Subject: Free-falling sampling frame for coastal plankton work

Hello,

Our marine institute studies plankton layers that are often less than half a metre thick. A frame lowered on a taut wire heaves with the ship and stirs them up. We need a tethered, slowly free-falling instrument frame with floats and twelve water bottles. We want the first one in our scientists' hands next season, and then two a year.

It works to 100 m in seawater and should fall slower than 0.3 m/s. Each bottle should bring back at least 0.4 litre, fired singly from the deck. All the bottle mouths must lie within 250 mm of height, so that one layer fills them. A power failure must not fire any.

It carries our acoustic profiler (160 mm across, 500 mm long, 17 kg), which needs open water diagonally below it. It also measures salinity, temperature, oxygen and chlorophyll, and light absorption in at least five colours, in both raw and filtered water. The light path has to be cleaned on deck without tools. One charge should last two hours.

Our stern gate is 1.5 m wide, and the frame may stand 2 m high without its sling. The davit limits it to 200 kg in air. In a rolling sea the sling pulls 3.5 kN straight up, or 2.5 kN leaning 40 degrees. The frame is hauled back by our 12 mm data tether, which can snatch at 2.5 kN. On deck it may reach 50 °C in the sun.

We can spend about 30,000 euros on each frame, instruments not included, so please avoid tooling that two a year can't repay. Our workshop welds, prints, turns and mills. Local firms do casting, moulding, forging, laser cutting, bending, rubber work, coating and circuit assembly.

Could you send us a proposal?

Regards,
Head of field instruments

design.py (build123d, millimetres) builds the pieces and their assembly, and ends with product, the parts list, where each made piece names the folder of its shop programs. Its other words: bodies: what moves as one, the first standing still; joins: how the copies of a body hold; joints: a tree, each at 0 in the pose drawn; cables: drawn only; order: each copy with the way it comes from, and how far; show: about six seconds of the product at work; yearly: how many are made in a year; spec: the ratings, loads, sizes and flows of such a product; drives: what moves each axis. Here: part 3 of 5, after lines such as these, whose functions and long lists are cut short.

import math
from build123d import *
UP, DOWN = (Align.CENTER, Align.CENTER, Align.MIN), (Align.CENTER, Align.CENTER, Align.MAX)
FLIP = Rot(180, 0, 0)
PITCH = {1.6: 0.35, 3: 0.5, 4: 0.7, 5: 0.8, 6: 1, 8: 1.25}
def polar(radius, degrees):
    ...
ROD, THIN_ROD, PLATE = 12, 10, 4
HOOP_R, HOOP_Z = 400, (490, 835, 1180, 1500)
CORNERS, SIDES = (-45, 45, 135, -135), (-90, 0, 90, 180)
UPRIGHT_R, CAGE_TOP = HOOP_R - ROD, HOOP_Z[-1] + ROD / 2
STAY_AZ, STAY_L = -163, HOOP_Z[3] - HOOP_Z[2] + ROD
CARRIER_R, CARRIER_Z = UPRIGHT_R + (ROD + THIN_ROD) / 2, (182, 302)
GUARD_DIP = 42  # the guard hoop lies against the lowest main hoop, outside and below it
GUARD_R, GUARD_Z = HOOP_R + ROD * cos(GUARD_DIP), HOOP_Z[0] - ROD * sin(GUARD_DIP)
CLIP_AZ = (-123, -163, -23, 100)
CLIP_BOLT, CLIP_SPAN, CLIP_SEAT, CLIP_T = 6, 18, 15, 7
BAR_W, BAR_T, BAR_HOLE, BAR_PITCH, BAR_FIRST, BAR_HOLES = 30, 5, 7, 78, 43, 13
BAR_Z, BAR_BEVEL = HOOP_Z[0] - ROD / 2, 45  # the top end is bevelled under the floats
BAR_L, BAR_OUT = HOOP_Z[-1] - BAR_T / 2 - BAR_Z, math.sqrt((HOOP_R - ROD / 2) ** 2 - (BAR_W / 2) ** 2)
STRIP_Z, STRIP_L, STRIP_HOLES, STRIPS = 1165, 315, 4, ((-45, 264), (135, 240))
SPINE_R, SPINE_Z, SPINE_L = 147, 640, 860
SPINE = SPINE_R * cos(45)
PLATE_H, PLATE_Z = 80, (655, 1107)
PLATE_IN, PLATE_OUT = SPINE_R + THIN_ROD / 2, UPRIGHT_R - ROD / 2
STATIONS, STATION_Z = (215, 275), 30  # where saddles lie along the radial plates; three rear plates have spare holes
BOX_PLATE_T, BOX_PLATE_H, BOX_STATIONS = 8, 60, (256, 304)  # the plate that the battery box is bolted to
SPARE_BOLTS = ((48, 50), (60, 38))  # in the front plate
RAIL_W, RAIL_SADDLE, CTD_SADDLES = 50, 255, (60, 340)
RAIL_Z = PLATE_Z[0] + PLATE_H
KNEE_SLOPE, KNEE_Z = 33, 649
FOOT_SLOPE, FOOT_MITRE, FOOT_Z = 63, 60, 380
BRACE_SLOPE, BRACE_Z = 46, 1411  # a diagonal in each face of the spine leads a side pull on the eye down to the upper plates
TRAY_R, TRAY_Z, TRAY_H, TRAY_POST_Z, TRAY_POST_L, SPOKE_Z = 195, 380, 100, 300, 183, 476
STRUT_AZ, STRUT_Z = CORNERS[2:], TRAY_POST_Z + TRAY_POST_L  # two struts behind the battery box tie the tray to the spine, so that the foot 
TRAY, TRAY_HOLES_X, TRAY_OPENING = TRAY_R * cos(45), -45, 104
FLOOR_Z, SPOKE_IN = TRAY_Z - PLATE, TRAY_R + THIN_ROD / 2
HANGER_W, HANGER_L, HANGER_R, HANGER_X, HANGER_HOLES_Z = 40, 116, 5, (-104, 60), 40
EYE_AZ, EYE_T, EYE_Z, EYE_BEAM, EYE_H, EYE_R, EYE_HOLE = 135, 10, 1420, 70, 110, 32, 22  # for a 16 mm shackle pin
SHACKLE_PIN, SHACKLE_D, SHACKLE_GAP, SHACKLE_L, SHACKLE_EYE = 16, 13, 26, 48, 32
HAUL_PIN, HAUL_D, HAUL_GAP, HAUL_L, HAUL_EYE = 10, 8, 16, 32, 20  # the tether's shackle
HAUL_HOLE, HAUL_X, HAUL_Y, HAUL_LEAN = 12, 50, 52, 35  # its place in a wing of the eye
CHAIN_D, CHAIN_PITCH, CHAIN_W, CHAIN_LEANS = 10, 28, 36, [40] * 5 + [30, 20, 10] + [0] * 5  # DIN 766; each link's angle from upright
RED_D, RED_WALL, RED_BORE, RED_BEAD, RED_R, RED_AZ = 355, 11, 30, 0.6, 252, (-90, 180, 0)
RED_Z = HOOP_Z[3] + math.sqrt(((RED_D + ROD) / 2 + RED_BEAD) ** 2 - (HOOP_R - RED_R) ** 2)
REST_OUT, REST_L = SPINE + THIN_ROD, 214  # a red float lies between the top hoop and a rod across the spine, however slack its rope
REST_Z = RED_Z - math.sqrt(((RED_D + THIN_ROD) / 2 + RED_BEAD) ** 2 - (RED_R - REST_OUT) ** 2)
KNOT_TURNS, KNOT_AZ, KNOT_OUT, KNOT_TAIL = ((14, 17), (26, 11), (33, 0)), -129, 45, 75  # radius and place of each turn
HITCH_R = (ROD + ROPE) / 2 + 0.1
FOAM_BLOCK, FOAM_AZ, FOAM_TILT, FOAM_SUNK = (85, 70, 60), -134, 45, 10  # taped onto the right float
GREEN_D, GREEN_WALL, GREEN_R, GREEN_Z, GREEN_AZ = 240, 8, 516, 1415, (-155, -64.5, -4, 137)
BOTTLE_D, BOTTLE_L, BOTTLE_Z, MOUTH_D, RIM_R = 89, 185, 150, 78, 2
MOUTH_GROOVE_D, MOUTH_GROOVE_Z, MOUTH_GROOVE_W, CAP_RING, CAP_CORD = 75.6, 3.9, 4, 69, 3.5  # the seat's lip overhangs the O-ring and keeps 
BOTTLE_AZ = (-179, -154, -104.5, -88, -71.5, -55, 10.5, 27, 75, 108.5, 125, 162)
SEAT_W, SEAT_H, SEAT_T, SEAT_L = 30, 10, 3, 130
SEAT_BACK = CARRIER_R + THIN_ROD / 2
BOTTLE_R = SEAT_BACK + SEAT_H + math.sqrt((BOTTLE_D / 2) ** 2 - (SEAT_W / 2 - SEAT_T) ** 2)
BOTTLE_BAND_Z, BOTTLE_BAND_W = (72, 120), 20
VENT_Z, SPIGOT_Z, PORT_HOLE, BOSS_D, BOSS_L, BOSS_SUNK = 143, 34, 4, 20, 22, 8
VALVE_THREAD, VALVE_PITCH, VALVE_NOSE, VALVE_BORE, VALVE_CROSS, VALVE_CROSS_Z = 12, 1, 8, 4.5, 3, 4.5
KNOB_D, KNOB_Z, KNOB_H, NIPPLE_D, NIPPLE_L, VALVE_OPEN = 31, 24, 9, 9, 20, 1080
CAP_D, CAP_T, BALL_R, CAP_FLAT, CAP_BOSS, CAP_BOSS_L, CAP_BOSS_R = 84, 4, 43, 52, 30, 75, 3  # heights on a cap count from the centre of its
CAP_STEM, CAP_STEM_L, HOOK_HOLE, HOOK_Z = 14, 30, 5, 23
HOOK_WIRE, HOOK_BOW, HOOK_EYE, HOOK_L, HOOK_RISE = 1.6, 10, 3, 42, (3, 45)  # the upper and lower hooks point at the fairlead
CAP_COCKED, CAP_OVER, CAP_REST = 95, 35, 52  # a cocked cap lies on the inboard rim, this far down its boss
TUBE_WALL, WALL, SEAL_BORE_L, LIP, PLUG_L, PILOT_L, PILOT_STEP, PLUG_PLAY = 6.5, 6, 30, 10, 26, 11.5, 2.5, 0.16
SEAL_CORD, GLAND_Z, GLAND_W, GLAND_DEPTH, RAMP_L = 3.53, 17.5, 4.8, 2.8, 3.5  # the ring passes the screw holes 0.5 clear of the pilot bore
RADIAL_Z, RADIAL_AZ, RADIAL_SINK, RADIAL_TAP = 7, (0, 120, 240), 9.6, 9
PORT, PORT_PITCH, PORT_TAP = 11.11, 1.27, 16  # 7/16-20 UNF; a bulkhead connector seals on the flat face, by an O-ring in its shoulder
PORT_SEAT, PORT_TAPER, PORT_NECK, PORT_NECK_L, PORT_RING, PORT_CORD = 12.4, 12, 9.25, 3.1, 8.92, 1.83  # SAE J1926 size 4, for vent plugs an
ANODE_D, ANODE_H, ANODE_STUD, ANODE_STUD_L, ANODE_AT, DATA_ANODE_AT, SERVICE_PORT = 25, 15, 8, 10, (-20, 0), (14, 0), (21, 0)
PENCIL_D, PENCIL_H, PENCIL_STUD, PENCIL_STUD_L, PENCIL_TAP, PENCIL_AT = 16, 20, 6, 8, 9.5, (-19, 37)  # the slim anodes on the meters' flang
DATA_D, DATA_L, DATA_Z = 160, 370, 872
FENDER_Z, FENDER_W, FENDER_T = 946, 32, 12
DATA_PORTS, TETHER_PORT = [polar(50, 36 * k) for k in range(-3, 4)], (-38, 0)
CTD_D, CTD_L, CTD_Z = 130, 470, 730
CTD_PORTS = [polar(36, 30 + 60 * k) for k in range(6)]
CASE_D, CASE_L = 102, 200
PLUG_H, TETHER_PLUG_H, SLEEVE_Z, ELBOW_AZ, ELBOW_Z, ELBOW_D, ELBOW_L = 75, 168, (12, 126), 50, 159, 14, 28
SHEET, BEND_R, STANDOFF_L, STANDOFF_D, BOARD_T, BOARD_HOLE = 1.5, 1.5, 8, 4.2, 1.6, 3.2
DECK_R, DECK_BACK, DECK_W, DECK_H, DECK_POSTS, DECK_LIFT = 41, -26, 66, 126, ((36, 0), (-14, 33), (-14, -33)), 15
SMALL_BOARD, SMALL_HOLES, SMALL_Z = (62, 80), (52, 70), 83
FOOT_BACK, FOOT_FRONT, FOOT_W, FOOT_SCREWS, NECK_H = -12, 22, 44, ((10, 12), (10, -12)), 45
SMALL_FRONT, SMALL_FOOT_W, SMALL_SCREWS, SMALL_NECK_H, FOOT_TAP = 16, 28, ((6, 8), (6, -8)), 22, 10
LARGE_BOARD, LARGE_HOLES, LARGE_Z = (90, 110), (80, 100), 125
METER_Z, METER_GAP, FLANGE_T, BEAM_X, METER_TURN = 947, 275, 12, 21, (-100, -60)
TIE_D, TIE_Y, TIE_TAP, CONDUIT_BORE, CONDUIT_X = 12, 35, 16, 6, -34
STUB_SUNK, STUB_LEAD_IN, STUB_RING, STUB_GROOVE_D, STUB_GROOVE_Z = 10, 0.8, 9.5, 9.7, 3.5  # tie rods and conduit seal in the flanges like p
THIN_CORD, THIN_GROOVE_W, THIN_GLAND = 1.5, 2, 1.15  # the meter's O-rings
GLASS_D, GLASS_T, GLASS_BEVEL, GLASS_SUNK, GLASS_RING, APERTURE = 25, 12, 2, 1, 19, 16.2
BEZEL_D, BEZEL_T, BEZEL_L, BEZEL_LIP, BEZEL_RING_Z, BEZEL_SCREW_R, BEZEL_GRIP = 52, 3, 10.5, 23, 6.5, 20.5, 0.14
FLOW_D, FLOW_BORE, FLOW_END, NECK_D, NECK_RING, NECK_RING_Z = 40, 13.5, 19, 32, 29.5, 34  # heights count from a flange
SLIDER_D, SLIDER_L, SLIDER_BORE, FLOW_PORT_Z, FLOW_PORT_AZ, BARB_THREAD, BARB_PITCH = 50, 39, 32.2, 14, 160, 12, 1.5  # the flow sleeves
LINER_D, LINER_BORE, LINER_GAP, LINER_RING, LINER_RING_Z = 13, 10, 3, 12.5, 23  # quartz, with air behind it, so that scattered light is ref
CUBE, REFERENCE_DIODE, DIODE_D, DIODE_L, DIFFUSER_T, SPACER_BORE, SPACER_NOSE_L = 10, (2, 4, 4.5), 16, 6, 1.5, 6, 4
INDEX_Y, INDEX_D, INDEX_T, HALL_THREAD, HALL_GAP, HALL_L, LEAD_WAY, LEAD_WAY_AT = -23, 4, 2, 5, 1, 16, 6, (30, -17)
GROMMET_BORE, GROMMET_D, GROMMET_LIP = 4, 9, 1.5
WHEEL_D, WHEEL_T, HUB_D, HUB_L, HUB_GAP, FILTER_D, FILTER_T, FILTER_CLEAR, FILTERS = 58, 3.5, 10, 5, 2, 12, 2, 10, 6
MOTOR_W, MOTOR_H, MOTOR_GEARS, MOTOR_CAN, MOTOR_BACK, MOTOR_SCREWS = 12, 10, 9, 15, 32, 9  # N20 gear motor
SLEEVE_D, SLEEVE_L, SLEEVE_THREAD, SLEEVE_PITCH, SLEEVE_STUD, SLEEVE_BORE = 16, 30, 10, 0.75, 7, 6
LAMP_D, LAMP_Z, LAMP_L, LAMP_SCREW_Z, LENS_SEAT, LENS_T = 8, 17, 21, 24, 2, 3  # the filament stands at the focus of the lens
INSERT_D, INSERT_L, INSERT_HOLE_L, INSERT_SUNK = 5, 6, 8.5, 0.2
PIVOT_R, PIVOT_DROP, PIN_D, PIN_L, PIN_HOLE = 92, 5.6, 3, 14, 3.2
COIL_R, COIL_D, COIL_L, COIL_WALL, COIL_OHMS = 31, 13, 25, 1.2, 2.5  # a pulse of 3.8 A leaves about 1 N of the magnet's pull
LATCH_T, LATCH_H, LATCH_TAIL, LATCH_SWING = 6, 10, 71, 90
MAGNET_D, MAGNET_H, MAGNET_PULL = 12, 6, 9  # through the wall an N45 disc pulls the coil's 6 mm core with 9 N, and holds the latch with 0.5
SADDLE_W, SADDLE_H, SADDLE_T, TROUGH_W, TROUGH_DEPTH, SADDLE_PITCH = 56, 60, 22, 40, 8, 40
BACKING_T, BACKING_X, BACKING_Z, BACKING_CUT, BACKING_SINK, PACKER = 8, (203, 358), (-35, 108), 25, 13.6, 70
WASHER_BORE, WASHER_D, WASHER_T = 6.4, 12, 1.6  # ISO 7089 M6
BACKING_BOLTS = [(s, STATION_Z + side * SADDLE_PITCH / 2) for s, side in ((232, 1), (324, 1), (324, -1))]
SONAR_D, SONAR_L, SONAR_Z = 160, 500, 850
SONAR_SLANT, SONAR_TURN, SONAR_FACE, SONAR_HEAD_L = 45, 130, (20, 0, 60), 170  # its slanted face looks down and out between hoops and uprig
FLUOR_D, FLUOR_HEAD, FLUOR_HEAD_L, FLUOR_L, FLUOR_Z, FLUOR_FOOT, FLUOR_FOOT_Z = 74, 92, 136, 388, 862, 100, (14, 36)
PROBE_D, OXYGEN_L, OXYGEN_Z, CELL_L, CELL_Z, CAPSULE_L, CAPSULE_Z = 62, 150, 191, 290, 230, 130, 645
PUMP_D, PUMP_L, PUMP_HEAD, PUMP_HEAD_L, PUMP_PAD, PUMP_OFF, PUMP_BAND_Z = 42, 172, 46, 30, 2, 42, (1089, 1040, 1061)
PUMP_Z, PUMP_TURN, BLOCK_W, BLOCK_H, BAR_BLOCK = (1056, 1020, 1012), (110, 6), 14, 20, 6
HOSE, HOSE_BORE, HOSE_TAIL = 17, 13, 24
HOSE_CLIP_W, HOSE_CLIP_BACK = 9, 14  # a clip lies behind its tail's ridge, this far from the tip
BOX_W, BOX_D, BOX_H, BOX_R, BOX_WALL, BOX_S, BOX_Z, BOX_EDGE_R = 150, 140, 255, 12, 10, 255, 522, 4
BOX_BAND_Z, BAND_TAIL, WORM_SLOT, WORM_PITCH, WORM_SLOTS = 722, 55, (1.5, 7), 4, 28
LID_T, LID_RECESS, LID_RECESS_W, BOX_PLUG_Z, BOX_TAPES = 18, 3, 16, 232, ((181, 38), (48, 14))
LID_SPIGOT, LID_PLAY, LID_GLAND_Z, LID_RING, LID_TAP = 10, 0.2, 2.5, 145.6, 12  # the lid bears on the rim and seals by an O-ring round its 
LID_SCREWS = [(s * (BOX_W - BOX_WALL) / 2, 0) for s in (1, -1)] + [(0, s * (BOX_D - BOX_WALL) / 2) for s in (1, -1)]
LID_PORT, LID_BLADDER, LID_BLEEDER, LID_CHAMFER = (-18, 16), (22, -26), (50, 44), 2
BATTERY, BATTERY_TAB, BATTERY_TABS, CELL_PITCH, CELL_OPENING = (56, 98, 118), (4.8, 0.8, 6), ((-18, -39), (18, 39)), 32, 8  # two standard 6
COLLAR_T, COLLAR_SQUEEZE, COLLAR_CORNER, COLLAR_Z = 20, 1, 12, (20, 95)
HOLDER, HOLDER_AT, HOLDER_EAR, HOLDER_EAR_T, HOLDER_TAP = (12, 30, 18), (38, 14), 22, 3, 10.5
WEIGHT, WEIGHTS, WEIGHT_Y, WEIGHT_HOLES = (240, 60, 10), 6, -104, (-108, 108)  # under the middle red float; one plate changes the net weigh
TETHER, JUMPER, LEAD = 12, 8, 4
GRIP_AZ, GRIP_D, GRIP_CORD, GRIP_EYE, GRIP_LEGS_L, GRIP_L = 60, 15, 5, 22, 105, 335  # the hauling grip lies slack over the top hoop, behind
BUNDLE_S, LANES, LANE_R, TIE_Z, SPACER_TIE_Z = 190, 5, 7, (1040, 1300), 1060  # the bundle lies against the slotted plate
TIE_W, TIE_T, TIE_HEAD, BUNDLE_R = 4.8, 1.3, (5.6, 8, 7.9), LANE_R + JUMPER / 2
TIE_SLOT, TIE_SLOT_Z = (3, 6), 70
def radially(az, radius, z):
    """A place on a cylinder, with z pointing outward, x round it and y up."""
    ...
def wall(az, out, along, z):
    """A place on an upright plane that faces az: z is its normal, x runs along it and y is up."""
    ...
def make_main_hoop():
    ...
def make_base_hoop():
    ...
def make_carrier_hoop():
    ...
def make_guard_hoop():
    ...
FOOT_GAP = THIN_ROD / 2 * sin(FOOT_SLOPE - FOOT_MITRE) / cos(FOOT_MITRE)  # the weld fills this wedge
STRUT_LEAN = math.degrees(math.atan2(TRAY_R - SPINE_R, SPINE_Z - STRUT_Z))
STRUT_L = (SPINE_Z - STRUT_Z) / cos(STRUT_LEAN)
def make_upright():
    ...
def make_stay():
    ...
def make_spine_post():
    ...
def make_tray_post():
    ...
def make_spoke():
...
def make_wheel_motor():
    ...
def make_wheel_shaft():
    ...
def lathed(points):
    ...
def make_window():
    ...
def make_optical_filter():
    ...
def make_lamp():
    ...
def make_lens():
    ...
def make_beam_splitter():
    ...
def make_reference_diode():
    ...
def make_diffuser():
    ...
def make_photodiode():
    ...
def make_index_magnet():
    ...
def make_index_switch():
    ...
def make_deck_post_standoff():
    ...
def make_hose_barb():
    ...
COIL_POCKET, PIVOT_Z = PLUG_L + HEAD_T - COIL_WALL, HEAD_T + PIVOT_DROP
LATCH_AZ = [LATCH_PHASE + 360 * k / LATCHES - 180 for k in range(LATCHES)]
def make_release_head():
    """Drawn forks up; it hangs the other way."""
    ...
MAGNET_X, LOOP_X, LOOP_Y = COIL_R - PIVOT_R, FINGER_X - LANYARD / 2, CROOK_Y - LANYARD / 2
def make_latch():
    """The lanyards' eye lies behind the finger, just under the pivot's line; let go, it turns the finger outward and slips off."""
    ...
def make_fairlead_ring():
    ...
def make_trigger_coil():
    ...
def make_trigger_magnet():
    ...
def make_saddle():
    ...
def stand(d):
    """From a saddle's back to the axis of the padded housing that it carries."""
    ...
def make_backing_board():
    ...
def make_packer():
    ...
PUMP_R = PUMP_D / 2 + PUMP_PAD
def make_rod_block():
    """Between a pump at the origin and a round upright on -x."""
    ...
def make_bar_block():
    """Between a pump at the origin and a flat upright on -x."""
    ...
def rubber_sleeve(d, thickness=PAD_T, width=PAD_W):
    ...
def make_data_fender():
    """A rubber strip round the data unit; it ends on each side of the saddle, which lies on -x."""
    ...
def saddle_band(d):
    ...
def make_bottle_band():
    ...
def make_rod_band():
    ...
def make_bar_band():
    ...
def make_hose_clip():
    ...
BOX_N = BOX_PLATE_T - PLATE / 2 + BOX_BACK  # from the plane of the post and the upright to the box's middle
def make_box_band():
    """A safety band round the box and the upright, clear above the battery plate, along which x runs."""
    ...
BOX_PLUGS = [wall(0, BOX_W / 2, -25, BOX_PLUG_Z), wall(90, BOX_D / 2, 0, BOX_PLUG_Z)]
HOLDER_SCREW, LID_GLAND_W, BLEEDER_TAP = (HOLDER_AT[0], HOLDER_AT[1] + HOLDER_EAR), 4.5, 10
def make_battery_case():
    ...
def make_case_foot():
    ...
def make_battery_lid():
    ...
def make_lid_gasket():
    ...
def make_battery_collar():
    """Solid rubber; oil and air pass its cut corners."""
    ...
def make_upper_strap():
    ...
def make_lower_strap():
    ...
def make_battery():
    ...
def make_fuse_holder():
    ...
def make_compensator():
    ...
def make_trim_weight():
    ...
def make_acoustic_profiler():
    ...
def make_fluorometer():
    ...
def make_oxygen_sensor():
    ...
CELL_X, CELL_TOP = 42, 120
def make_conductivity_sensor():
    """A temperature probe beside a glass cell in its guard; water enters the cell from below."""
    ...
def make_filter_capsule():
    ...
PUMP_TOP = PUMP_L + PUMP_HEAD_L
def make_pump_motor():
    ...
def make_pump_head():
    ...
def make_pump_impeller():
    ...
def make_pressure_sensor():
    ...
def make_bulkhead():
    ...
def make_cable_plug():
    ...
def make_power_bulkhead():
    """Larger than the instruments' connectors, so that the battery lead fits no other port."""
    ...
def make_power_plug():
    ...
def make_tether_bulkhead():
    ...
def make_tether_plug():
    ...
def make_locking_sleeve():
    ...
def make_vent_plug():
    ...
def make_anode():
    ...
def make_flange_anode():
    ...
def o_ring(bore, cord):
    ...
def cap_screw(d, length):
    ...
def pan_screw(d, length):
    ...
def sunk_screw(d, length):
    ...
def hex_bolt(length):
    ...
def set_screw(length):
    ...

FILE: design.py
def nut(d, flats, height, collar=0):
    with BuildPart() as piece:
        with BuildSketch():
            RegularPolygon(flats / 2, 6, major_radius=False)
        extrude(amount=height)
        Cylinder(0.47 * flats, height + collar, align=UP)
        Cylinder(d / 2, height + collar, align=UP, mode=Mode.SUBTRACT)
    return piece.part


def bush(bore, d, length):
    return lathed([(bore / 2, 0), (d / 2, 0), (d / 2, length), (bore / 2, length)])


def make_grommet():
    with BuildPart() as grommet:
        with Locations((0, 0, -GROMMET_LIP)):
            Cylinder(GROMMET_D / 2, SHEET + 2 * GROMMET_LIP, align=UP)
            Cylinder(GROMMET_BORE / 2, SHEET + 2 * GROMMET_LIP, align=UP, mode=Mode.SUBTRACT)
        with BuildSketch():
            Circle(GROMMET_D)
            Circle(LEAD_WAY / 2, mode=Mode.SUBTRACT)
        extrude(amount=SHEET, mode=Mode.SUBTRACT)
    return grommet.part


def make_insert():
    return lathed([(2, -INSERT_L), (INSERT_D / 2, -INSERT_L), (INSERT_D / 2, 0), (2, 0)])


def make_latch_pin():
    """The ridges of its middle third bite into the latch; its plain ends turn in the fork."""
    r = PIN_D / 2
    half = [(0, PIN_L / 2), (r - 0.3, PIN_L / 2), (r, PIN_L / 2 - 0.3), (r, PIN_L / 6), (r + 0.03, PIN_L / 6 - 0.5)]
    return lathed(half + [(x, -z) for x, z in half[::-1]])


# ---- Where everything stands ----


def about(az, radius=0, z=0):
    return Rot(0, 0, az) * Pos(radius, 0, z)


def vane(az, out, along, z):
    """A place on the radial plate at az, with x pointing away from the cage's axis."""
    return wall(az - 90, out, along, z)


def point(at, x=0, y=0, z=0):
    return [round(v, 3) for v in (at * Pos(x, y, z)).position]


def toward(at, way):
    return [round(v, 6) for v in ((at * Pos(way)).position - at.position).normalized()]


X, Y, Z = Vector(1, 0, 0), Vector(0, 1, 0), Vector(0, 0, 1)
RADIAL_AT = [vane(az, -PLATE / 2, 0, z) for z in PLATE_Z for az in CORNERS]
SPINE_AT = [wall(az, SPINE - PLATE / 2, 0, z) for z in PLATE_Z for az in SIDES]
WALL_AT = [wall(az, TRAY - PLATE / 2, 0, TRAY_Z) for az in SIDES]
EYE_AT = about(EYE_AZ, 0, EYE_Z + EYE_H) * Rot(0, CHAIN_LEANS[0], 0) * Pos(0, 0, (EYE_HOLE - SHACKLE_PIN) / 2) * Rot(0, 0, 90)
BRACE_AT = [about(az, SPINE_R, BRACE_Z) * about(180 + turn, THIN_ROD / 2) * Rot(0, 90 + BRACE_SLOPE, 0) for az in CORNERS[::2] for turn in (45, -45)]
STRUT_AT = [about(az, TRAY_R, STRUT_Z) * about(180) * Rot(0, STRUT_LEAN, 0) for az in STRUT_AZ]
HAUL_AT = about(CORNERS[1], HAUL_X, EYE_Z + HAUL_Y) * Rot(0, HAUL_LEAN, 0) * Pos(0, 0, (HAUL_HOLE - HAUL_PIN) / 2) * Rot(0, 0, 90)
HAUL_BOW = Vector(point(HAUL_AT, z=HAUL_L + (HAUL_GAP + HAUL_D) / 2))
GRIP_WAY = (Vector(*polar(HOOP_R, GRIP_AZ), HOOP_Z[3] + (ROD + GRIP_D) / 2) - HAUL_BOW).normalized()
GRIP_AT = Plane(HAUL_BOW, GRIP_WAY, GRIP_WAY.cross(Z).cross(GRIP_WAY)).location * Pos((GRIP_EYE - HAUL_D) / 2 - 0.5, 0, 0)
CLIP_AT = [about(az, HOOP_R, HOOP_Z[0]) * Rot(0, GUARD_DIP - 90, 0) for az in CLIP_AZ]
CLIP_NUT_AT = [at * Pos(s * CLIP_SPAN / 2, 0, -CLIP_SEAT - CLIP_T) * FLIP for at in CLIP_AT for s in (1, -1)]
GREEN_AT = [about(az, GREEN_R, GREEN_Z) * Plane((0, 0, 0), EAR_AIM, EAR_AIM.cross(Y)).location for az in GREEN_AZ]
KNOT_AT = radially(KNOT_AZ, HOOP_R, HOOP_Z[3] + HITCH_R)

BOTTLE_AT = [about(az, BOTTLE_R, BOTTLE_Z) for az in BOTTLE_AZ]
MOUTH_AT = [at * end for at in BOTTLE_AT for end in (Pos(0, 0, BOTTLE_L), FLIP)]
COCKED = Pos(RIM_R - BOTTLE_D / 2, 0, -RIM_R) * Rot(0, -CAP_COCKED, 0) * Pos(RIM_R + CAP_BOSS / 2, 0, CAP_REST)
CAP_AT = [at * COCKED for at in MOUTH_AT]
HOOK_AT = [Pos(point(at, z=HOOK_Z)) * about(BOTTLE_AZ[k // 2] + 180) * Rot(0, -HOOK_RISE[k % 2], 0) for k, at in enumerate(CAP_AT)]
BOSS_AT = [at * radially(0, BOTTLE_D / 2 - BOSS_SUNK, z) for at in BOTTLE_AT for z in (VENT_Z, SPIGOT_Z)]

# Mounts: the way that the saddles face, how far out and along their backs lie, their heights, and the housing's diameter
LOW_SADDLE, HIGH_SADDLE = [z + STATION_Z for z in PLATE_Z]
SPINE_SADDLES = (RAIL_Z + RAIL_SADDLE, PLATE_Z[1] + PLATE_H / 2)
FLUOR_BOLTS = [BAR_Z + bar_holes(BAR_HOLES)[k] for k in (7, 9)]

MOUNTS = {
    "data": (-90, SPINE + PLATE / 2, 0, SPINE_SADDLES, DATA_D),
    "sonar": (90, SPINE + PLATE / 2, 0, SPINE_SADDLES, SONAR_D),
    "ctd": (0, SPINE + PLATE / 2, 0, [RAIL_Z + z for z in CTD_SADDLES], CTD_D),
    "meter 1": (45, PLATE / 2 + BACKING_T, -STATIONS[1], (LOW_SADDLE, HIGH_SADDLE), CASE_D),
    "meter 2": (135, PLATE / 2, STATIONS[0], (LOW_SADDLE, HIGH_SADDLE), CASE_D),
    "fluorometer": (0, BAR_T - BAR_OUT, 0, (FLUOR_BOLTS[0] + SADDLE_PITCH / 2, FLUOR_BOLTS[1] - SADDLE_PITCH / 2), FLUOR_D),
    "oxygen": (-90, TRAY + PLATE / 2, HANGER_X[0], (FLOOR_Z - HANGER_L + HANGER_HOLES_Z,), PROBE_D),
    "cell": (0, TRAY + PLATE / 2, TRAY_HOLES_X, (TRAY_Z + TRAY_H / 2,), PROBE_D),
    "capsule": (135, PLATE / 2, -STATIONS[1], (LOW_SADDLE,), PROBE_D),
}


def axis_of(mount, z):
    az, out, along, _, d = MOUNTS[mount]
    return Pos(point(wall(az, out + stand(d), along, z)))


SADDLES = [(name, z) for name, mount in MOUNTS.items() for z in mount[3]]
SADDLE_AT = [wall(*MOUNTS[name][:3], z) for name, z in SADDLES]
SADDLE_BOLT_AT, LONG_BOLT_AT, SUNK_SCREW_AT, PLATE_BOLT_AT = [], [], [], []
for (name, z), at in zip(SADDLES, SADDLE_AT):
    if name == "fluorometer":
        SADDLE_BOLT_AT += [at * Pos(0, bolt - z, -BAR_T) * FLIP for bolt in FLUOR_BOLTS if abs(bolt - z) < SADDLE_PITCH]
    elif (name, z) == ("meter 1", LOW_SADDLE):
        SUNK_SCREW_AT += [at * Pos(x, y, BACKING_SINK / 2 - 1.12 * 6 - BACKING_T) * FLIP for x, y in saddle_holes(0, 0)]
    elif (name, z) == ("meter 2", LOW_SADDLE):
        PLATE_BOLT_AT += [at * Pos(x, y, -BOX_PLATE_T) * FLIP for x, y in saddle_holes(0, 0)]
    elif name == "meter 1":
        LONG_BOLT_AT += [at * Pos(x, y, -PLATE - BACKING_T) * FLIP for x, y in saddle_holes(0, 0)]
    else:
        SADDLE_BOLT_AT += [at * Pos(x, y, -PLATE) * FLIP for x, y in saddle_holes(0, 0)]
BACKING_BOLT_AT = [vane(CORNERS[0], PLATE / 2, s, PLATE_Z[0] + z) for s, z in BACKING_BOLTS]
BOX_BOLT_AT = [vane(CORNERS[3], PLATE / 2, s, PLATE_Z[0] + z) for s, z in BOX_BOLTS]
SPARE_BOLT_AT = [SPINE_AT[0] * Pos(x, y, PLATE) for x, y in SPARE_BOLTS]
WEIGHT_AT = [Pos(0, WEIGHT_Y, TRAY_Z + k * WEIGHT[2]) for k in range(WEIGHTS)]
WEIGHT_BOLT_AT = [WEIGHT_AT[-1] * Pos(x, 0, WEIGHT[2]) for x in WEIGHT_HOLES]
LOCK_NUT_AT = [at * Pos(0, 0, -PLATE - BACKING_T) * FLIP for at in BACKING_BOLT_AT] + [Pos(x, WEIGHT_Y, FLOOR_Z) * FLIP for x in WEIGHT_HOLES]
LOCK_NUT_AT += [at * Pos(0, 0, -PLATE) * FLIP for at in SPARE_BOLT_AT]


def banded(d):
    """Where the pads and bands of the housings of that diameter lie."""
    return [axis_of(name, z) * Rot(0, 0, MOUNTS[name][0]) for name, z in SADDLES if MOUNTS[name][4] == d]


DATA_AT, CTD_AT = axis_of("data", DATA_Z), axis_of("ctd", CTD_Z)
DATA_TOP, CTD_TOP = DATA_AT * Pos(0, 0, DATA_L), CTD_AT * Pos(0, 0, CTD_L)
METER_AT = [axis_of(f"meter {k + 1}", METER_Z) * Rot(0, 0, turn) for k, turn in enumerate(METER_TURN)]
WET_AT = [at * end * Pos(0, 0, METER_GAP / 2) for at in METER_AT for end in (Pos(), FLIP)]  # upper and lower flange of each meter
FLANGE_AT = [at * Pos(0, 0, FLANGE_T) * FLIP for at in WET_AT]
CASE_CAP_AT = [at * Pos(0, 0, FLANGE_T + CASE_L) for at in WET_AT]
FLOW_AT = [at * Pos(BEAM_X, 0, 0) * Rot(0, 0, FLOW_PORT_AZ) for at in METER_AT]
GLASS_AT = [at * Pos(BEAM_X, 0, FLANGE_T) for at in FLANGE_AT]
BEZEL_SCREW_AT = [at * Pos(x, y, BEZEL_T - BEZEL_SINK / 2 + 1.12 * 3) for at in GLASS_AT for x, y in BEZEL_SCREWS]
PANE_AT = [at * Pos(BEAM_X, 0, GLASS_SUNK) for at in WET_AT]  # the dry face of each window
SLIDER_AT = [at * end * Pos(0, 0, BEZEL_T - METER_GAP / 2) for at in FLOW_AT for end in (FLIP, Pos())]
BARB_AT = [at * radially(0, SLIDER_D / 2, SLIDER_PORT_Z) for at in SLIDER_AT]
RELEASE_AT = Pos(0, 0, FLOOR_Z)
RELEASE_TOP = RELEASE_AT * Pos(0, 0, CASE_L)
LATCH_AT = [about(az, PIVOT_R, FLOOR_Z - PIVOT_Z) * Rot(90, 0, 0) for az in LATCH_AZ]
INSERT_AT = [RELEASE_AT * FLIP * at for at in radial_places(CASE_D)]
COIL_AT = [at * Pos(MAGNET_X, PIVOT_DROP + COIL_WALL, 0) * Rot(-90, 0, 0) for at in LATCH_AT]

# Every plug cap with its tube's diameter: data unit, CTD, four meter cases with two each, release
CLOSURES = [(DATA_TOP, DATA_D), (DATA_AT * FLIP, DATA_D), (CTD_TOP, CTD_D), (CTD_AT * FLIP, CTD_D), *[(at, CASE_D) for pair in zip(FLANGE_AT, CASE_CAP_AT) for at in pair], (RELEASE_AT * FLIP, CASE_D), (RELEASE_TOP, CASE_D)]
CASE_SCREW_AT = [at * radially(az, d / 2 - RADIAL_SINK / 2 + 1.12 * 4, -RADIAL_Z) for at, d in CLOSURES for az in RADIAL_AZ]


def sealed(d):
    return [at * Pos(0, 0, -GLAND_Z - GLAND_W / 2) for at, size in CLOSURES if size == d]


def stub_rings(places, length):
    return [at * Pos(x, y, s * (length / 2 - STUB_GROOVE_Z)) for at in METER_AT for x, y in places for s in (1, -1)]


def seal_bore(d):
    return int(2 * gland_r(d))


DECK_AT = [at * Pos(0, 0, FLANGE_THROUGH + DECK_LIFT) for at in WET_AT]
CHASSIS_AT, SMALL_CHASSIS_AT = [at * Pos(0, 0, -PLUG_L) * FLIP for at in (DATA_TOP, CTD_TOP)], RELEASE_AT * Pos(0, 0, PLUG_L)
CHASSIS_SCREW_AT = [at * Pos(x, y, SHEET) for at in CHASSIS_AT for x, y in FOOT_SCREWS] + [SMALL_CHASSIS_AT * Pos(x, y, SHEET) for x, y in SMALL_SCREWS]
BOARD_AT = [at * wall(0, DECK_BACK + STANDOFF_L, 0, SMALL_Z) for at in DECK_AT] + [SMALL_CHASSIS_AT * wall(0, FOOT_BACK + STANDOFF_L, 0, SMALL_Z) * Rot(0, 0, 180)]
BOARD_AT += [at * wall(0, FOOT_BACK + STANDOFF_L, 0, LARGE_Z) for at in CHASSIS_AT]
BOARD_HOLE_AT = [at * Pos(x, y) for k, at in enumerate(BOARD_AT) for x, y in grid(SMALL_HOLES if k < 5 else LARGE_HOLES)]
SLEEVE_AT = [at * Pos(BEAM_X, 0, SHEET) for at in DECK_AT[::2]]
HALL_AT = [at * Pos(0, INDEX_Y, SHEET) for at in DECK_AT[::2]]
MOTOR_AT = [at * Pos(0, 0, SHEET) * FLIP for at in DECK_AT[::2]]
WHEEL_AT = [at * Pos(0, 0, -HUB_GAP - WHEEL_TOP) for at in DECK_AT[::2]]
SET_SCREW_AT = [at * radially(0, SLEEVE_D / 2, LAMP_SCREW_Z) for at in SLEEVE_AT] + [at * radially(90, HUB_D / 2, HUB_SCREW_Z) for at in WHEEL_AT]

PUMP_AXES = [Pos(polar(UPRIGHT_R, CORNERS[3])) * about(turn, PUMP_OFF) for turn in PUMP_TURN] + [Pos(BAR_OUT - BAR_T - BAR_BLOCK - PUMP_R, 0) * Rot(0, 0, 180)]
PUMP_AT = [at * Pos(0, 0, z) for at, z in zip(PUMP_AXES, PUMP_Z)]
PUMP_BAND_AT = [at * Pos(0, 0, z) for at, z in zip(PUMP_AXES, PUMP_BAND_Z)]
SONAR_AT, FLUOR_AT, OXYGEN_AT = axis_of("sonar", SONAR_Z) * about(SONAR_TURN), axis_of("fluorometer", FLUOR_Z), axis_of("oxygen", OXYGEN_Z)
CELL_AT, CAPSULE_AT = axis_of("cell", CELL_Z), axis_of("capsule", CAPSULE_Z)
BOX_AT = Rot(0, 0, CORNERS[3]) * Pos(BOX_S, BOX_N, BOX_Z)
BATTERY_AT = [BOX_AT * Pos(s * BATTERY[0] / 2, 0, BOX_WALL) for s in (-1, 1)]
LID_AT = BOX_AT * Pos(0, 0, BOX_H)
LID_SCREW_AT = [LID_AT * Pos(x, y, LID_T - LID_RECESS) for x, y in LID_SCREWS]
OIL_PLUG_AT = [BOX_AT * at for at in BOX_PLUGS] + [LID_AT * Pos(*LID_BLEEDER, LID_T)]
FUSE_AT = LID_AT * Pos(*HOLDER_AT, -LID_SPIGOT)
SENSOR_AT = CTD_AT * FLIP * Pos(*SERVICE_PORT, -PLUG_L) * FLIP

PORT_AT = {
    **{f"data {k}": DATA_TOP * Pos(x, y, LIP) for k, (x, y) in enumerate(DATA_PORTS)},
    **{f"ctd {k}": CTD_TOP * Pos(x, y, LIP) for k, (x, y) in enumerate(CTD_PORTS)},
    **{name: at * Pos(*SERVICE_PORT, LIP) for name, at in (("meter 1", CASE_CAP_AT[0]), ("meter 2", CASE_CAP_AT[2]), ("release", RELEASE_TOP))},
    "sonar": SONAR_AT * Pos(0, 0, SONAR_L), "fluorometer": FLUOR_AT * Pos(0, 0, FLUOR_L), "oxygen": OXYGEN_AT * Pos(0, 0, OXYGEN_L), "cell": CELL_AT * Pos(0, 0, CELL_L),
    **{f"pump {k + 1}": at * FLIP for k, at in enumerate(PUMP_AT)},
    "battery": LID_AT * Pos(*LID_PORT, LID_T),
}
POWER_PORTS = ["data 6", "battery"]
SIGNAL_PORTS = [name for name in PORT_AT if name not in POWER_PORTS]
TETHER_AT = DATA_TOP * Pos(*TETHER_PORT, LIP)
VENT_PLUG_AT = [at * Pos(*SERVICE_PORT, LIP) for at in (DATA_AT * FLIP, *CASE_CAP_AT[1::2])]
ANODE_PLACES = [at * Pos(*ANODE_AT, LIP) for at in (DATA_AT * FLIP, CTD_AT * FLIP, *CASE_CAP_AT, RELEASE_TOP)] + [DATA_TOP * Pos(*DATA_ANODE_AT, LIP), CTD_TOP * Pos(0, 0, LIP)]

# The tip of each hose tail; its clip's screw lies on +x
TAIL_AT = {
    **{f"barb {k + 1}": at * Pos(0, 0, 6 + HOSE_TAIL) * about(90) for k, at in enumerate(BARB_AT)},
    **{f"pump {k + 1}": Pos(point(at, z=PUMP_TOP + HOSE_TAIL)) * about(90) for k, at in enumerate(PUMP_AT)},
    **{name: CAPSULE_AT * about(90) * end * Pos(0, 0, CAPSULE_L / 2 + HOSE_TAIL) for name, end in (("filter in", FLIP), ("filter out", Pos()))},
    "cell": CELL_AT * Pos(CELL_X, 0, CELL_TOP + HOSE_TAIL),
}


def on_rod(az, radius, z, side):
    """A place on an upright rod's axis, with x toward the azimuth at which a cable lies against it."""
    return Pos(*polar(radius, az), z) * about(side)


def on_post(k, z, side):
    return f"Spine post-{k}", on_rod(CORNERS[k - 1], SPINE_R, z, side)


def on_upright(k, z, side):
    return f"Upright-{k}", on_rod(CORNERS[k - 1], UPRIGHT_R, z, side)


def in_hoop(az, radius, z):
    return about(az, radius, z) * Rot(90, 0, 0) * about(180)


BUNDLE_AT = about(CORNERS[3], SPINE_R) * Pos(BUNDLE_OFF) * about(90)
# Ties, in the order in which each hose or jumper passes them: its name, the kind of tie, the member, and a place with z along the member and x toward the cable
TIES = [
    *[("cell hose", "Hose tie", *on_upright(2, z, -60)) for z in (780, 1000, 1230)],
    ("filter intake", "Hose cross tie", "Spoke-2", about(CORNERS[1], STATIONS[1], SPOKE_Z) * Rot(0, -90, 0) * about(-15)),
    ("filter mouth", "Hose cross tie", "Carrier hoop-2", in_hoop(-10, CARRIER_R, CARRIER_Z[1])),
    ("meter 1 hose", "Hose cross tie", *on_post(1, 1255, -80)), ("meter 1 hose", "Hose cross tie", *on_post(4, 1310, -95)),
    *[("meter 2 intake", "Hose tie", *on_upright(3, z, -120)) for z in (620, 420, 240)],
    ("meter 2 hose", "Hose tie", *on_upright(4, 1370, PUMP_TURN[0])),
    ("release", "Jumper tie", *on_post(4, 860, -35)),
    ("oxygen", "Jumper tie", *on_post(4, 780, -65)), ("oxygen end", "Jumper tie", "Tray strut-2", STRUT_AT[1] * Pos(0, 0, STRUT_L / 2) * about(-90)),
    *[("cell", "Jumper tie", *on_post(2, z, -22)) for z in (1260, 1030, 800)],
    ("meter 2", "Jumper tie", *on_post(4, 1405, -100)),
    ("fluorometer", "Jumper cross tie", *on_post(4, 1345, 65)), ("sonar", "Jumper cross tie", *on_post(2, 1400, 180)),
    ("ctd", "Jumper cross tie", *on_post(1, 1355, -40)), ("meter 1", "Jumper cross tie", *on_post(1, 1380, -75)),
    ("pump 3", "Hoop tie", "Main hoop-3", in_hoop(12, HOOP_R, HOOP_Z[2])),
]
TIE_OFF = {"Hose tie": (ROD + HOSE) / 2, "Hose cross tie": (THIN_ROD + HOSE) / 2, "Jumper tie": (THIN_ROD + JUMPER) / 2, "Jumper cross tie": (THIN_ROD + JUMPER) / 2, "Hoop tie": (ROD + JUMPER) / 2}
CROSSED = ("Hose cross tie", "Jumper cross tie", "Hoop tie")


def tied(kind):
    return [at * Rot(45 * (kind in CROSSED), 0, 0) for _, other, _, at in TIES if other == kind]


def copies(piece, places):
    return [at * piece for at in places]


if __name__ == "__main__":
    assembly = Compound(children=[
        Pos(0, 0, THIN_ROD / 2) * make_base_hoop(),  # Base hoop-1
        *copies(make_main_hoop(), [Pos(0, 0, z) for z in HOOP_Z]),  # Main hoop
        *copies(make_carrier_hoop(), [Pos(0, 0, z) for z in CARRIER_Z]),  # Carrier hoop
        Pos(0, 0, GUARD_Z) * make_guard_hoop(),  # Guard hoop-1
        *copies(make_upright(), [about(az, UPRIGHT_R, THIN_ROD) for az in CORNERS]),  # Upright
        about(STAY_AZ, UPRIGHT_R, CAGE_TOP - STAY_L) * make_stay(),  # Stay-1
        *copies(make_perforated_upright(), [wall(az, BAR_OUT - BAR_T, 0, BAR_Z) for az in SIDES]),  # Perforated upright
        *copies(make_perforated_strip(), [vane(az, PLATE / 2, s, STRIP_Z) for az, s in STRIPS]),  # Perforated strip
        *copies(make_spine_post(), [about(az, SPINE_R, SPINE_Z) for az in CORNERS]),  # Spine post
        *copies(make_spine_brace(), BRACE_AT),  # Spine brace
        *copies(make_float_rest(), [about(az, REST_OUT, REST_Z) * Rot(90, 0, 0) * Pos(0, 0, -REST_L / 2) for az in RED_AZ]),  # Float rest
        RADIAL_AT[0] * make_meter_plate(),  # Meter plate-1
        *copies(make_radial_plate(), RADIAL_AT[1:3] + RADIAL_AT[4:7]),  # Radial plate
        RADIAL_AT[3] * Pos(0, 0, PLATE - BOX_PLATE_T) * make_battery_plate(),  # Battery plate-1
        RADIAL_AT[7] * make_slotted_plate(),  # Slotted plate-1
        SPINE_AT[0] * make_front_plate(),  # Front plate-1
        *copies(make_spine_plate(), SPINE_AT[1:]),  # Spine plate
        *copies(make_rail(), [wall(az, SPINE - PLATE / 2, 0, RAIL_Z) for az in SIDES[::2]]),  # Rail
        wall(SIDES[1], SPINE - PLATE / 2, 0, RAIL_Z) * make_ctd_rail(),  # CTD rail-1
        *copies(make_knee_brace(), [about(az, PLATE_IN, KNEE_Z) * Rot(0, 90 + KNEE_SLOPE, 0) for az in CORNERS]),  # Knee brace
        *copies(make_foot_brace(), [about(az, SPOKE_IN + FOOT_GAP, FOOT_Z) * Rot(0, 90 + FOOT_SLOPE, 0) for az in CORNERS]),  # Foot brace
        *copies(make_spoke(), [about(az, SPOKE_IN, SPOKE_Z) * Rot(0, 90, 0) for az in CORNERS]),  # Spoke
        *copies(make_tray_post(), [about(az, TRAY_R, TRAY_POST_Z) for az in CORNERS]),  # Tray post
        *copies(make_tray_strut(), STRUT_AT),  # Tray strut
        *copies(make_tray_wall(), WALL_AT[:1] + WALL_AT[2:]),  # Tray wall
        WALL_AT[1] * make_sensor_wall(),  # Sensor wall-1
        Pos(0, 0, FLOOR_Z) * make_tray_floor(),  # Tray floor-1
        RELEASE_AT * make_fairlead_ring(),  # Fairlead ring-1
        *copies(make_hanger(), [wall(SIDES[0], TRAY - PLATE / 2, x, FLOOR_Z - HANGER_L) for x in HANGER_X]),  # Hanger
        vane(EYE_AZ, -EYE_T / 2, 0, EYE_Z) * make_lifting_eye(),  # Lifting eye-1
        *copies(make_eye_wing(), [vane(az, -EYE_T / 2, 0, EYE_Z) for az in CORNERS[1::2]]),  # Eye wing
        *copies(make_bottle_seat(), [about(az, SEAT_BACK, sum(CARRIER_Z) / 2 - SEAT_L / 2) * Rot(0, 0, -90) for az in BOTTLE_AZ]),  # Bottle seat
        *copies(make_clip_bolt(), CLIP_AT),  # Clip bolt
        *copies(make_clip_bridge(), CLIP_AT),  # Clip bridge
        *copies(nut(6, 10, 5.2), CLIP_NUT_AT),  # Clip nut
        EYE_AT * make_shackle(),  # Shackle-1
        EYE_AT * Rot(0, 90, 0) * make_shackle_pin(),  # Shackle pin-1
        Pos(point(EYE_AT, z=SHACKLE_L + SHACKLE_GAP / 2)) * about(EYE_AZ) * make_lifting_chain(),  # Lifting chain-1
        *copies(make_red_float(), [about(az, RED_R, RED_Z) * Rot(90, 0, 0) for az in RED_AZ]),  # Red float
        *copies(make_float_rope(), [about(az) for az in RED_AZ]),  # Float rope
        KNOT_AT * make_rope_knot(),  # Rope knot-1
        about(RED_AZ[2], RED_R, RED_Z) * about(FOAM_AZ) * Rot(0, FOAM_TILT, 0) * make_foam_block(),  # Foam block-1
        *copies(make_green_float(), GREEN_AT),  # Green float
        *copies(make_lashing(), [at * Pos(EAR_HOOP.X, s * EAR_HOOP.Y) for at in GREEN_AT for s in (1, -1)]),  # Lashing
        HAUL_AT * make_tether_shackle(),  # Tether shackle-1
        HAUL_AT * Rot(0, 90, 0) * make_tether_shackle_pin(),  # Tether shackle pin-1
        GRIP_AT * make_tether_grip(),  # Tether grip-1
        *copies(make_bundle_tie(), [BUNDLE_AT * about(-180 / LANES, 0, z) for z in TIE_Z]),  # Bundle tie
        BUNDLE_AT * Pos(0, 0, PLATE_Z[1] + TIE_SLOT_Z) * make_harness_tie(),  # Harness tie-1
        about(CORNERS[3], SPINE_R, SPACER_TIE_Z) * make_spacer_tie(),  # Spacer tie-1
        *copies(make_jumper_tie(), tied("Jumper tie")),  # Jumper tie
        *copies(make_jumper_cross_tie(), tied("Jumper cross tie")),  # Jumper cross tie
        *copies(make_hoop_tie(), tied("Hoop tie")),  # Hoop tie
        *copies(make_hose_tie(), tied("Hose tie")),  # Hose tie
        *copies(make_hose_cross_tie(), tied("Hose cross tie")),  # Hose cross tie
        *copies(make_hose_clip(), [at * Pos(0, 0, -HOSE_CLIP_BACK) for at in TAIL_AT.values()]),  # Hose clip
        *copies(make_bottle(), BOTTLE_AT),  # Bottle
        *copies(make_bottle_band(), [at * Pos(0, 0, z) for at in BOTTLE_AT for z in BOTTLE_BAND_Z]),  # Bottle band
        *copies(make_port_boss(), BOSS_AT),  # Port boss
        *copies(make_vent(), BOSS_AT[::2]),  # Vent
        *copies(make_spigot(), BOSS_AT[1::2]),  # Spigot
        *copies(make_bottle_cap(), CAP_AT),  # Bottle cap
        *copies(make_snap_hook(), HOOK_AT),  # Snap hook
        *copies(o_ring(CAP_RING, CAP_CORD), [at * Pos(0, 0, CAP_CORD / 2 - MOUTH_GROOVE_Z - MOUTH_GROOVE_W) for at in MOUTH_AT]),  # Cap O-ring
        RELEASE_AT * FLIP * make_release_head(),  # Release head-1
        *copies(make_insert(), [at * Pos(0, 0, -INSERT_SUNK) for at in INSERT_AT]),  # Insert
        *copies(make_latch(), [at * Pos(0, 0, -LATCH_T / 2) for at in LATCH_AT]),  # Latch
        *copies(make_trigger_magnet(), [at * Pos(MAGNET_X, PIVOT_DROP) * Rot(90, 0, 0) for at in LATCH_AT]),  # Trigger magnet
        *copies(make_trigger_coil(), COIL_AT),  # Trigger coil
        *copies(make_latch_pin(), LATCH_AT),  # Latch pin
        *copies(cap_screw(6, 16), [Pos(x, y, TRAY_Z) for x, y in HEAD_SCREWS]),  # Head screw
        DATA_AT * make_data_tube(),  # Data tube-1
        axis_of("data", FENDER_Z) * about(MOUNTS["data"][0]) * make_data_fender(),  # Data fender-1
        DATA_TOP * make_data_lid(),  # Data lid-1
        DATA_AT * FLIP * make_data_base(),  # Data base-1
        CTD_AT * make_ctd_tube(),  # CTD tube-1
        CTD_TOP * make_ctd_lid(),  # CTD lid-1
        CTD_AT * FLIP * make_ctd_base(),  # CTD base-1
        SENSOR_AT * make_pressure_sensor(),  # Pressure sensor-1
        *copies(make_case_tube(), [at * Pos(0, 0, FLANGE_T) for at in WET_AT] + [RELEASE_AT]),  # Case tube
        *copies(make_case_cap(), CASE_CAP_AT + [RELEASE_TOP]),  # Case cap
        *copies(make_meter_flange(), FLANGE_AT),  # Meter flange
        *copies(o_ring(seal_bore(DATA_D), SEAL_CORD), sealed(DATA_D)),  # Data O-ring
        *copies(o_ring(seal_bore(CTD_D), SEAL_CORD), sealed(CTD_D)),  # CTD O-ring
        *copies(o_ring(seal_bore(CASE_D), SEAL_CORD), sealed(CASE_D)),  # Case O-ring
        *copies(sunk_screw(4, 12), CASE_SCREW_AT),  # Case screw
        *copies(make_tie_rod(), [at * Pos(x, y) for at in METER_AT for x, y in TIE_AT]),  # Tie rod
        *copies(o_ring(STUB_RING, THIN_CORD), stub_rings(TIE_AT, TIE_L)),  # Tie O-ring
        *copies(cap_screw(6, 40), [at * Pos(x, y, FLANGE_THROUGH) for at in WET_AT for x, y in TIE_AT]),  # Tie screw
        *copies(make_conduit(), [at * Pos(CONDUIT_X, 0) for at in METER_AT]),  # Conduit

        *copies(o_ring(STUB_RING, THIN_CORD), stub_rings(CONDUIT_AT, CONDUIT_L)),  # Conduit O-ring
        *copies(make_flow_tube(), FLOW_AT),  # Flow tube
        *copies(make_flow_liner(), FLOW_AT),  # Flow liner
        *copies(o_ring(LINER_RING, THIN_CORD), [at * Pos(0, 0, LINER_RING_Z) for at in GLASS_AT]),  # Liner O-ring
        *copies(make_flow_sleeve(), SLIDER_AT),  # Flow sleeve
        *copies(o_ring(NECK_RING, THIN_CORD), [at * Pos(0, 0, z) for z in (BEZEL_RING_Z, NECK_RING_Z) for at in GLASS_AT]),  # Sleeve O-ring
        *copies(make_sleeve_clip(), [at * Pos(0, 0, KEEPER_Z) for at in GLASS_AT]),  # Sleeve clip
        *copies(make_hose_barb(), BARB_AT),  # Hose barb
        *copies(make_window(), [at * FLIP for at in PANE_AT]),  # Window
        *copies(o_ring(GLASS_RING, THIN_CORD), [at * Pos(0, 0, THIN_GLAND / 2) for at in PANE_AT]),  # Window O-ring
        *copies(make_window_ring(), GLASS_AT),  # Window ring
        *copies(sunk_screw(3, 10), BEZEL_SCREW_AT),  # Window screw
        *copies(make_beam_splitter(), PANE_AT[::2]),  # Beam splitter
        *copies(make_reference_diode(), [at * Pos(CUBE / 2, 0, CUBE / 2) for at in PANE_AT[::2]]),  # Reference diode
        *copies(make_diffuser(), PANE_AT[1::2]),  # Diffuser
        *copies(make_photodiode(), [at * Pos(0, 0, DIFFUSER_T) for at in PANE_AT[1::2]]),  # Photodiode
        *copies(make_detector_tube(), [at * Pos(BEAM_X, 0, SPACER_Z) for at in WET_AT[1::2]]),  # Detector tube
        *copies(make_deck_post_standoff(), [at * Pos(x, y, FLANGE_THROUGH) for at in WET_AT for x, y in DECK_POSTS]),  # Deck post
        *copies(make_optics_chassis(), DECK_AT),  # Optics chassis
        *copies(pan_screw(3, 6), [at * Pos(x, y, SHEET) for at in DECK_AT for x, y in DECK_POSTS]),  # Deck screw
        *copies(make_lamp_sleeve(), SLEEVE_AT),  # Lamp sleeve
        *copies(nut(SLEEVE_THREAD, 16, 5), [at * Pos(0, 0, -SHEET - 5) for at in SLEEVE_AT]),  # Sleeve nut
        *copies(make_lamp(), [at * Pos(0, 0, LAMP_Z) for at in SLEEVE_AT]),  # Lamp
        *copies(make_lens(), [at * Pos(0, 0, LENS_SEAT) for at in SLEEVE_AT]),  # Lens
        *copies(make_wheel_motor(), MOTOR_AT),  # Wheel motor
        *copies(make_wheel_shaft(), MOTOR_AT),  # Wheel shaft
        *copies(pan_screw(1.6, 3), [at * Pos(s * MOTOR_SCREWS / 2, 0, SHEET) for at in MOTOR_AT for s in (1, -1)]),  # Motor screw
        *copies(make_filter_wheel(), WHEEL_AT),  # Filter wheel
        *copies(make_optical_filter(), [at * Pos(x, y, WHEEL_T - FILTER_T) for at in WHEEL_AT for x, y in FILTER_AT]),  # Optical filter
        *copies(make_index_magnet(), [at * Pos(0, INDEX_Y, WHEEL_T - INDEX_T) for at in WHEEL_AT]),  # Index magnet
        *copies(make_index_switch(), HALL_AT),  # Index switch
        *copies(nut(HALL_THREAD, 8, 2.5), [at * Pos(0, 0, -SHEET - 2.5) for at in HALL_AT]),  # Index nut
        *copies(make_grommet(), [at * Pos(LEAD_WAY_AT) for at in DECK_AT[::2]]),  # Grommet
        *copies(set_screw(4), SET_SCREW_AT),  # Set screw
        *copies(make_board_chassis(), CHASSIS_AT),  # Board chassis
        SMALL_CHASSIS_AT * make_release_chassis(),  # Release chassis-1
        *copies(cap_screw(4, 10), CHASSIS_SCREW_AT),  # Chassis screw
        *copies(bush(3, STANDOFF_D, STANDOFF_L), [at * Pos(0, 0, -STANDOFF_L) for at in BOARD_HOLE_AT]),  # Standoff
        *copies(pan_screw(3, 6), [at * Pos(0, 0, BOARD_T) for at in BOARD_HOLE_AT]),  # Board screw
        *copies(make_lamp_board(), BOARD_AT[0:4:2]),  # Lamp board
        *copies(make_detector_board(), BOARD_AT[1:4:2]),  # Detector board
        BOARD_AT[4] * make_release_board(),  # Release board-1
        BOARD_AT[5] * make_data_board(),  # Data board-1
        BOARD_AT[6] * make_ctd_board(),  # CTD board-1
        *copies(make_bulkhead(), [PORT_AT[name] for name in SIGNAL_PORTS]),  # Bulkhead connector
        *copies(make_cable_plug(), [PORT_AT[name] for name in SIGNAL_PORTS]),  # Cable plug
        *copies(make_power_bulkhead(), [PORT_AT[name] for name in POWER_PORTS]),  # Power bulkhead
        *copies(make_power_plug(), [PORT_AT[name] for name in POWER_PORTS]),  # Power plug
        TETHER_AT * make_tether_bulkhead(),  # Tether bulkhead-1
        TETHER_AT * make_tether_plug(),  # Tether plug-1
        *copies(make_locking_sleeve(), [TETHER_AT * Pos(0, 0, z) for z in SLEEVE_Z]),  # Locking sleeve
        *copies(make_vent_plug(), VENT_PLUG_AT),  # Vent plug
        *copies(o_ring(PORT_RING, PORT_CORD), [at * Pos(0, 0, -1) for at in (*VENT_PLUG_AT, SENSOR_AT)]),  # Port O-ring
        *copies(make_anode(), ANODE_PLACES),  # Anode
        *copies(make_flange_anode(), [at * Pos(*PENCIL_AT, FLANGE_T) for at in FLANGE_AT]),  # Flange anode
        *copies(make_saddle(), SADDLE_AT),  # Saddle
        *copies(hex_bolt(16), SADDLE_BOLT_AT),  # Saddle bolt
        *copies(hex_bolt(25), LONG_BOLT_AT),  # Long bolt
        *copies(sunk_screw(6, 20), SUNK_SCREW_AT),  # Sunk screw
        *copies(hex_bolt(20), PLATE_BOLT_AT + BOX_BOLT_AT),  # Plate bolt
        *copies(hex_bolt(16), SPARE_BOLT_AT),  # Spare bolt
        *copies(bush(WASHER_BORE, WASHER_D, WASHER_T), BACKING_BOLT_AT),  # Backing washer
        *copies(hex_bolt(25), [at * Pos(0, 0, WASHER_T) for at in BACKING_BOLT_AT]),  # Backing bolt
        vane(CORNERS[0], -PLATE / 2 - BACKING_T, 0, PLATE_Z[0]) * make_backing_board(),  # Backing board-1
        vane(CORNERS[0], -PLATE / 2 - BACKING_T, STATIONS[1], PLATE_Z[1]) * make_packer(),  # Packer-1
        *copies(make_trim_weight(), WEIGHT_AT),  # Trim weight
        *copies(hex_bolt(80), WEIGHT_BOLT_AT),  # Weight bolt
        *copies(nut(6, 10, 5.2, 1.8), LOCK_NUT_AT),  # Lock nut
        *copies(rubber_sleeve(DATA_D), banded(DATA_D)),  # Large pad
        *copies(saddle_band(DATA_D), banded(DATA_D)),  # Large band
        *copies(rubber_sleeve(CTD_D), banded(CTD_D)),  # CTD pad
        *copies(saddle_band(CTD_D), banded(CTD_D)),  # CTD band
        *copies(rubber_sleeve(CASE_D), banded(CASE_D)),  # Meter pad
        *copies(saddle_band(CASE_D), banded(CASE_D)),  # Meter band
        *copies(rubber_sleeve(FLUOR_D), banded(FLUOR_D)),  # Slim pad
        *copies(saddle_band(FLUOR_D), banded(FLUOR_D)),  # Slim band
        *copies(rubber_sleeve(PROBE_D), banded(PROBE_D)),  # Probe pad
        *copies(saddle_band(PROBE_D), banded(PROBE_D)),  # Probe band
        SONAR_AT * make_acoustic_profiler(),  # Acoustic profiler-1
        FLUOR_AT * make_fluorometer(),  # Fluorometer-1
        OXYGEN_AT * make_oxygen_sensor(),  # Oxygen sensor-1
        CELL_AT * make_conductivity_sensor(),  # Conductivity sensor-1
        CAPSULE_AT * make_filter_capsule(),  # Filter capsule-1
        *copies(make_pump_motor(), PUMP_AT),  # Pump motor
        *copies(make_pump_head(), [at * Pos(0, 0, PUMP_L) for at in PUMP_AT]),  # Pump head
        *copies(make_pump_impeller(), [at * Pos(0, 0, PUMP_L + 0.3) for at in PUMP_AT]),  # Pump impeller
        *copies(rubber_sleeve(PUMP_D, PUMP_PAD, 32), PUMP_BAND_AT),  # Pump pad
        *copies(make_rod_block(), [at * Pos(0, 0, -BLOCK_H / 2) for at in PUMP_BAND_AT[:2]]),  # Rod block
        *copies(make_rod_band(), PUMP_BAND_AT[:2]),  # Rod band
        PUMP_BAND_AT[2] * Pos(0, 0, -BLOCK_H / 2) * make_bar_block(),  # Bar block-1
        PUMP_BAND_AT[2] * make_bar_band(),  # Bar band-1
        BOX_AT * make_battery_case(),  # Battery case-1
        BOX_AT * make_case_foot(),  # Case foot-1
        *copies(make_battery(), BATTERY_AT),  # Battery
        *copies(make_battery_collar(), [BOX_AT * Pos(0, 0, z) for z in COLLAR_Z]),  # Battery collar
        LID_AT * Pos(0, 0, -LID_GLAND_Z - LID_GLAND_W / 2) * make_lid_gasket(),  # Lid gasket-1
        LID_AT * make_battery_lid(),  # Battery lid-1
        *copies(bush(4.3, 9, 0.8), LID_SCREW_AT),  # Lid washer
        *copies(cap_screw(4, 25), [at * Pos(0, 0, 0.8) for at in LID_SCREW_AT]),  # Lid screw
        FUSE_AT * make_fuse_holder(),  # Fuse holder-1
        FUSE_AT * Pos(0, HOLDER_EAR, -HOLDER_EAR_T) * FLIP * cap_screw(4, 12),  # Holder screw-1
        *copies(bush(5.3, 10, 1), OIL_PLUG_AT),  # Sealing washer
        *copies(pan_screw(5, 8), [at * Pos(0, 0, 1) for at in OIL_PLUG_AT]),  # Oil plug
        LID_AT * Pos(*LID_BLADDER, LID_T) * make_compensator(),  # Compensator-1
        BOX_AT * Pos(0, 0, BOX_TAPES[0][0]) * make_upper_strap(),  # Upper strap-1
        BOX_AT * Pos(0, 0, BOX_TAPES[1][0]) * make_lower_strap(),  # Lower strap-1
        about(CORNERS[3], 0, BOX_BAND_Z) * make_box_band(),  # Box band-1
    ])


# ---- Pieces ----

STEEL, ALLOY, ACETAL, NITRILE = "stainless steel 316", "aluminium 6061-T6", "acetal (POM)", "rubber NBR"
BRIGHT, BLACK, WHITE, GREY, YELLOW = "stainless steel", "black plastic", "white plastic", "#43464e plastic", "#e4dc1e plastic"
ANODISED = "#22222a anodised"


def made(material, finish, *names, **more):
    return {name: {"folder": name.lower().replace(" ", "_"), "material": material, "finish": finish, **more} for name in names}


def bought(name, material, finish, grams, **more):
    return {"bought": name, "material": material, "finish": finish, "grams": grams, **more}


def standard(name):
    """A4 stainless, for sea water; screws that have no lock nut are ordered with a nylon locking patch."""
    return {"bought": name, "material": STEEL, "finish": BRIGHT}


def seal(bore, cord, material=NITRILE):
    return {"bought": f"ORING {bore}x{cord}", "material": material}


def thread(male, d, pitch, z0, z1, x=0, y=0):
    return {"male": male, "d": d, "pitch": pitch, "from": [x, y, z0], "to": [x, y, z1]}


def port_thread(z, way=-1):
    return [thread(False, PORT, PORT_PITCH, z, z + way * PORT_TAP)]


def band(size, grams, finish=BRIGHT):
    return bought(f"worm-drive band clamp {size}, 316", STEEL, finish, grams, flexible=True)


def nylon_tie(length, grams, finish=BLACK):
    return bought(f"cable tie {TIE_W} x {length}, nylon, 220 N", "PA6", finish, grams, flexible=True)


def pad(size, grams, finish="black rubber"):
    return bought(f"stretch-on rubber sleeve {size}", "rubber EPDM", finish, grams)


TRIGGER = f"magnetic trigger solenoid 12 V, {COIL_OHMS} ohm, for 50 ms pulses, potted coil and sealed {MAGNET_PULL} N latching magnet"
GEAR_MOTOR = "micro metal gear motor N20, 12 V, 500 rpm, encoder"
PUMP = "submersible brushless pump 12 V 4 W, magnetic coupling, titanium"
ROPE_CLIP, SHACKLE, HAUL_SHACKLE = "wire rope clip 12 mm, 316", "D shackle 13 mm with 16 mm pin, 316", "D shackle 8 mm with 10 mm pin, 316, 750 kg"
TETHER_PLUG = "underwater cable plug, 8 keyed pins, 10 A, low right-angle head, with captive M44x2 locking sleeves"
pieces = {
    **made(STEEL, BRIGHT, "Base hoop", "Main hoop", "Carrier hoop", "Guard hoop", "Upright", "Stay", "Perforated upright", "Perforated strip", "Spine post", "Radial plate", "Slotted plate", "Meter plate",
           "Spine plate", "Rail", "CTD rail", "Knee brace", "Foot brace", "Spoke", "Tray post", "Tray wall", "Sensor wall", "Tray floor", "Fairlead ring", "Hanger", "Lifting eye", "Eye wing", "Bottle seat",
           "Spine brace", "Tray strut", "Float rest", "Battery plate", "Front plate", "Latch", "Tie rod", "Conduit"),
    **made("PVC", GREY, "Bottle", inside="#5a2a28 plastic"),
    **made("PVC", GREY, "Port boss", threads=[thread(False, VALVE_THREAD, VALVE_PITCH, 0, BOSS_L)]),
    **made(ACETAL, WHITE, "Vent", "Spigot", threads=[thread(True, VALVE_THREAD, VALVE_PITCH, VALVE_THREAD_Z, KNOB_Z - VALVE_RELIEF_W)]),
    **made("PVC", "#585c6c plastic", "Bottle cap", "Release head"),
    **made(ACETAL, BLACK, "Saddle", "Flow tube", "Flow sleeve", "Sleeve clip", "Window ring", "Detector tube"),
    **made(ACETAL, "#c9c4a4 plastic", "Backing board", "Packer"),
    **made(ALLOY, ANODISED, "Data tube", "Data lid", "Data base", "Case tube", "Case cap", "Meter flange", "Filter wheel"),
    **made(ALLOY, ANODISED, "Lamp sleeve", threads=[thread(True, SLEEVE_THREAD, SLEEVE_PITCH, -SLEEVE_RELIEF_W, -SLEEVE_STUD),
                                                  {"male": False, "d": 3, "pitch": PITCH[3], "from": [SLEEVE_D / 2, 0, LAMP_SCREW_Z], "to": [LAMP_BORE / 2, 0, LAMP_SCREW_Z]}]),
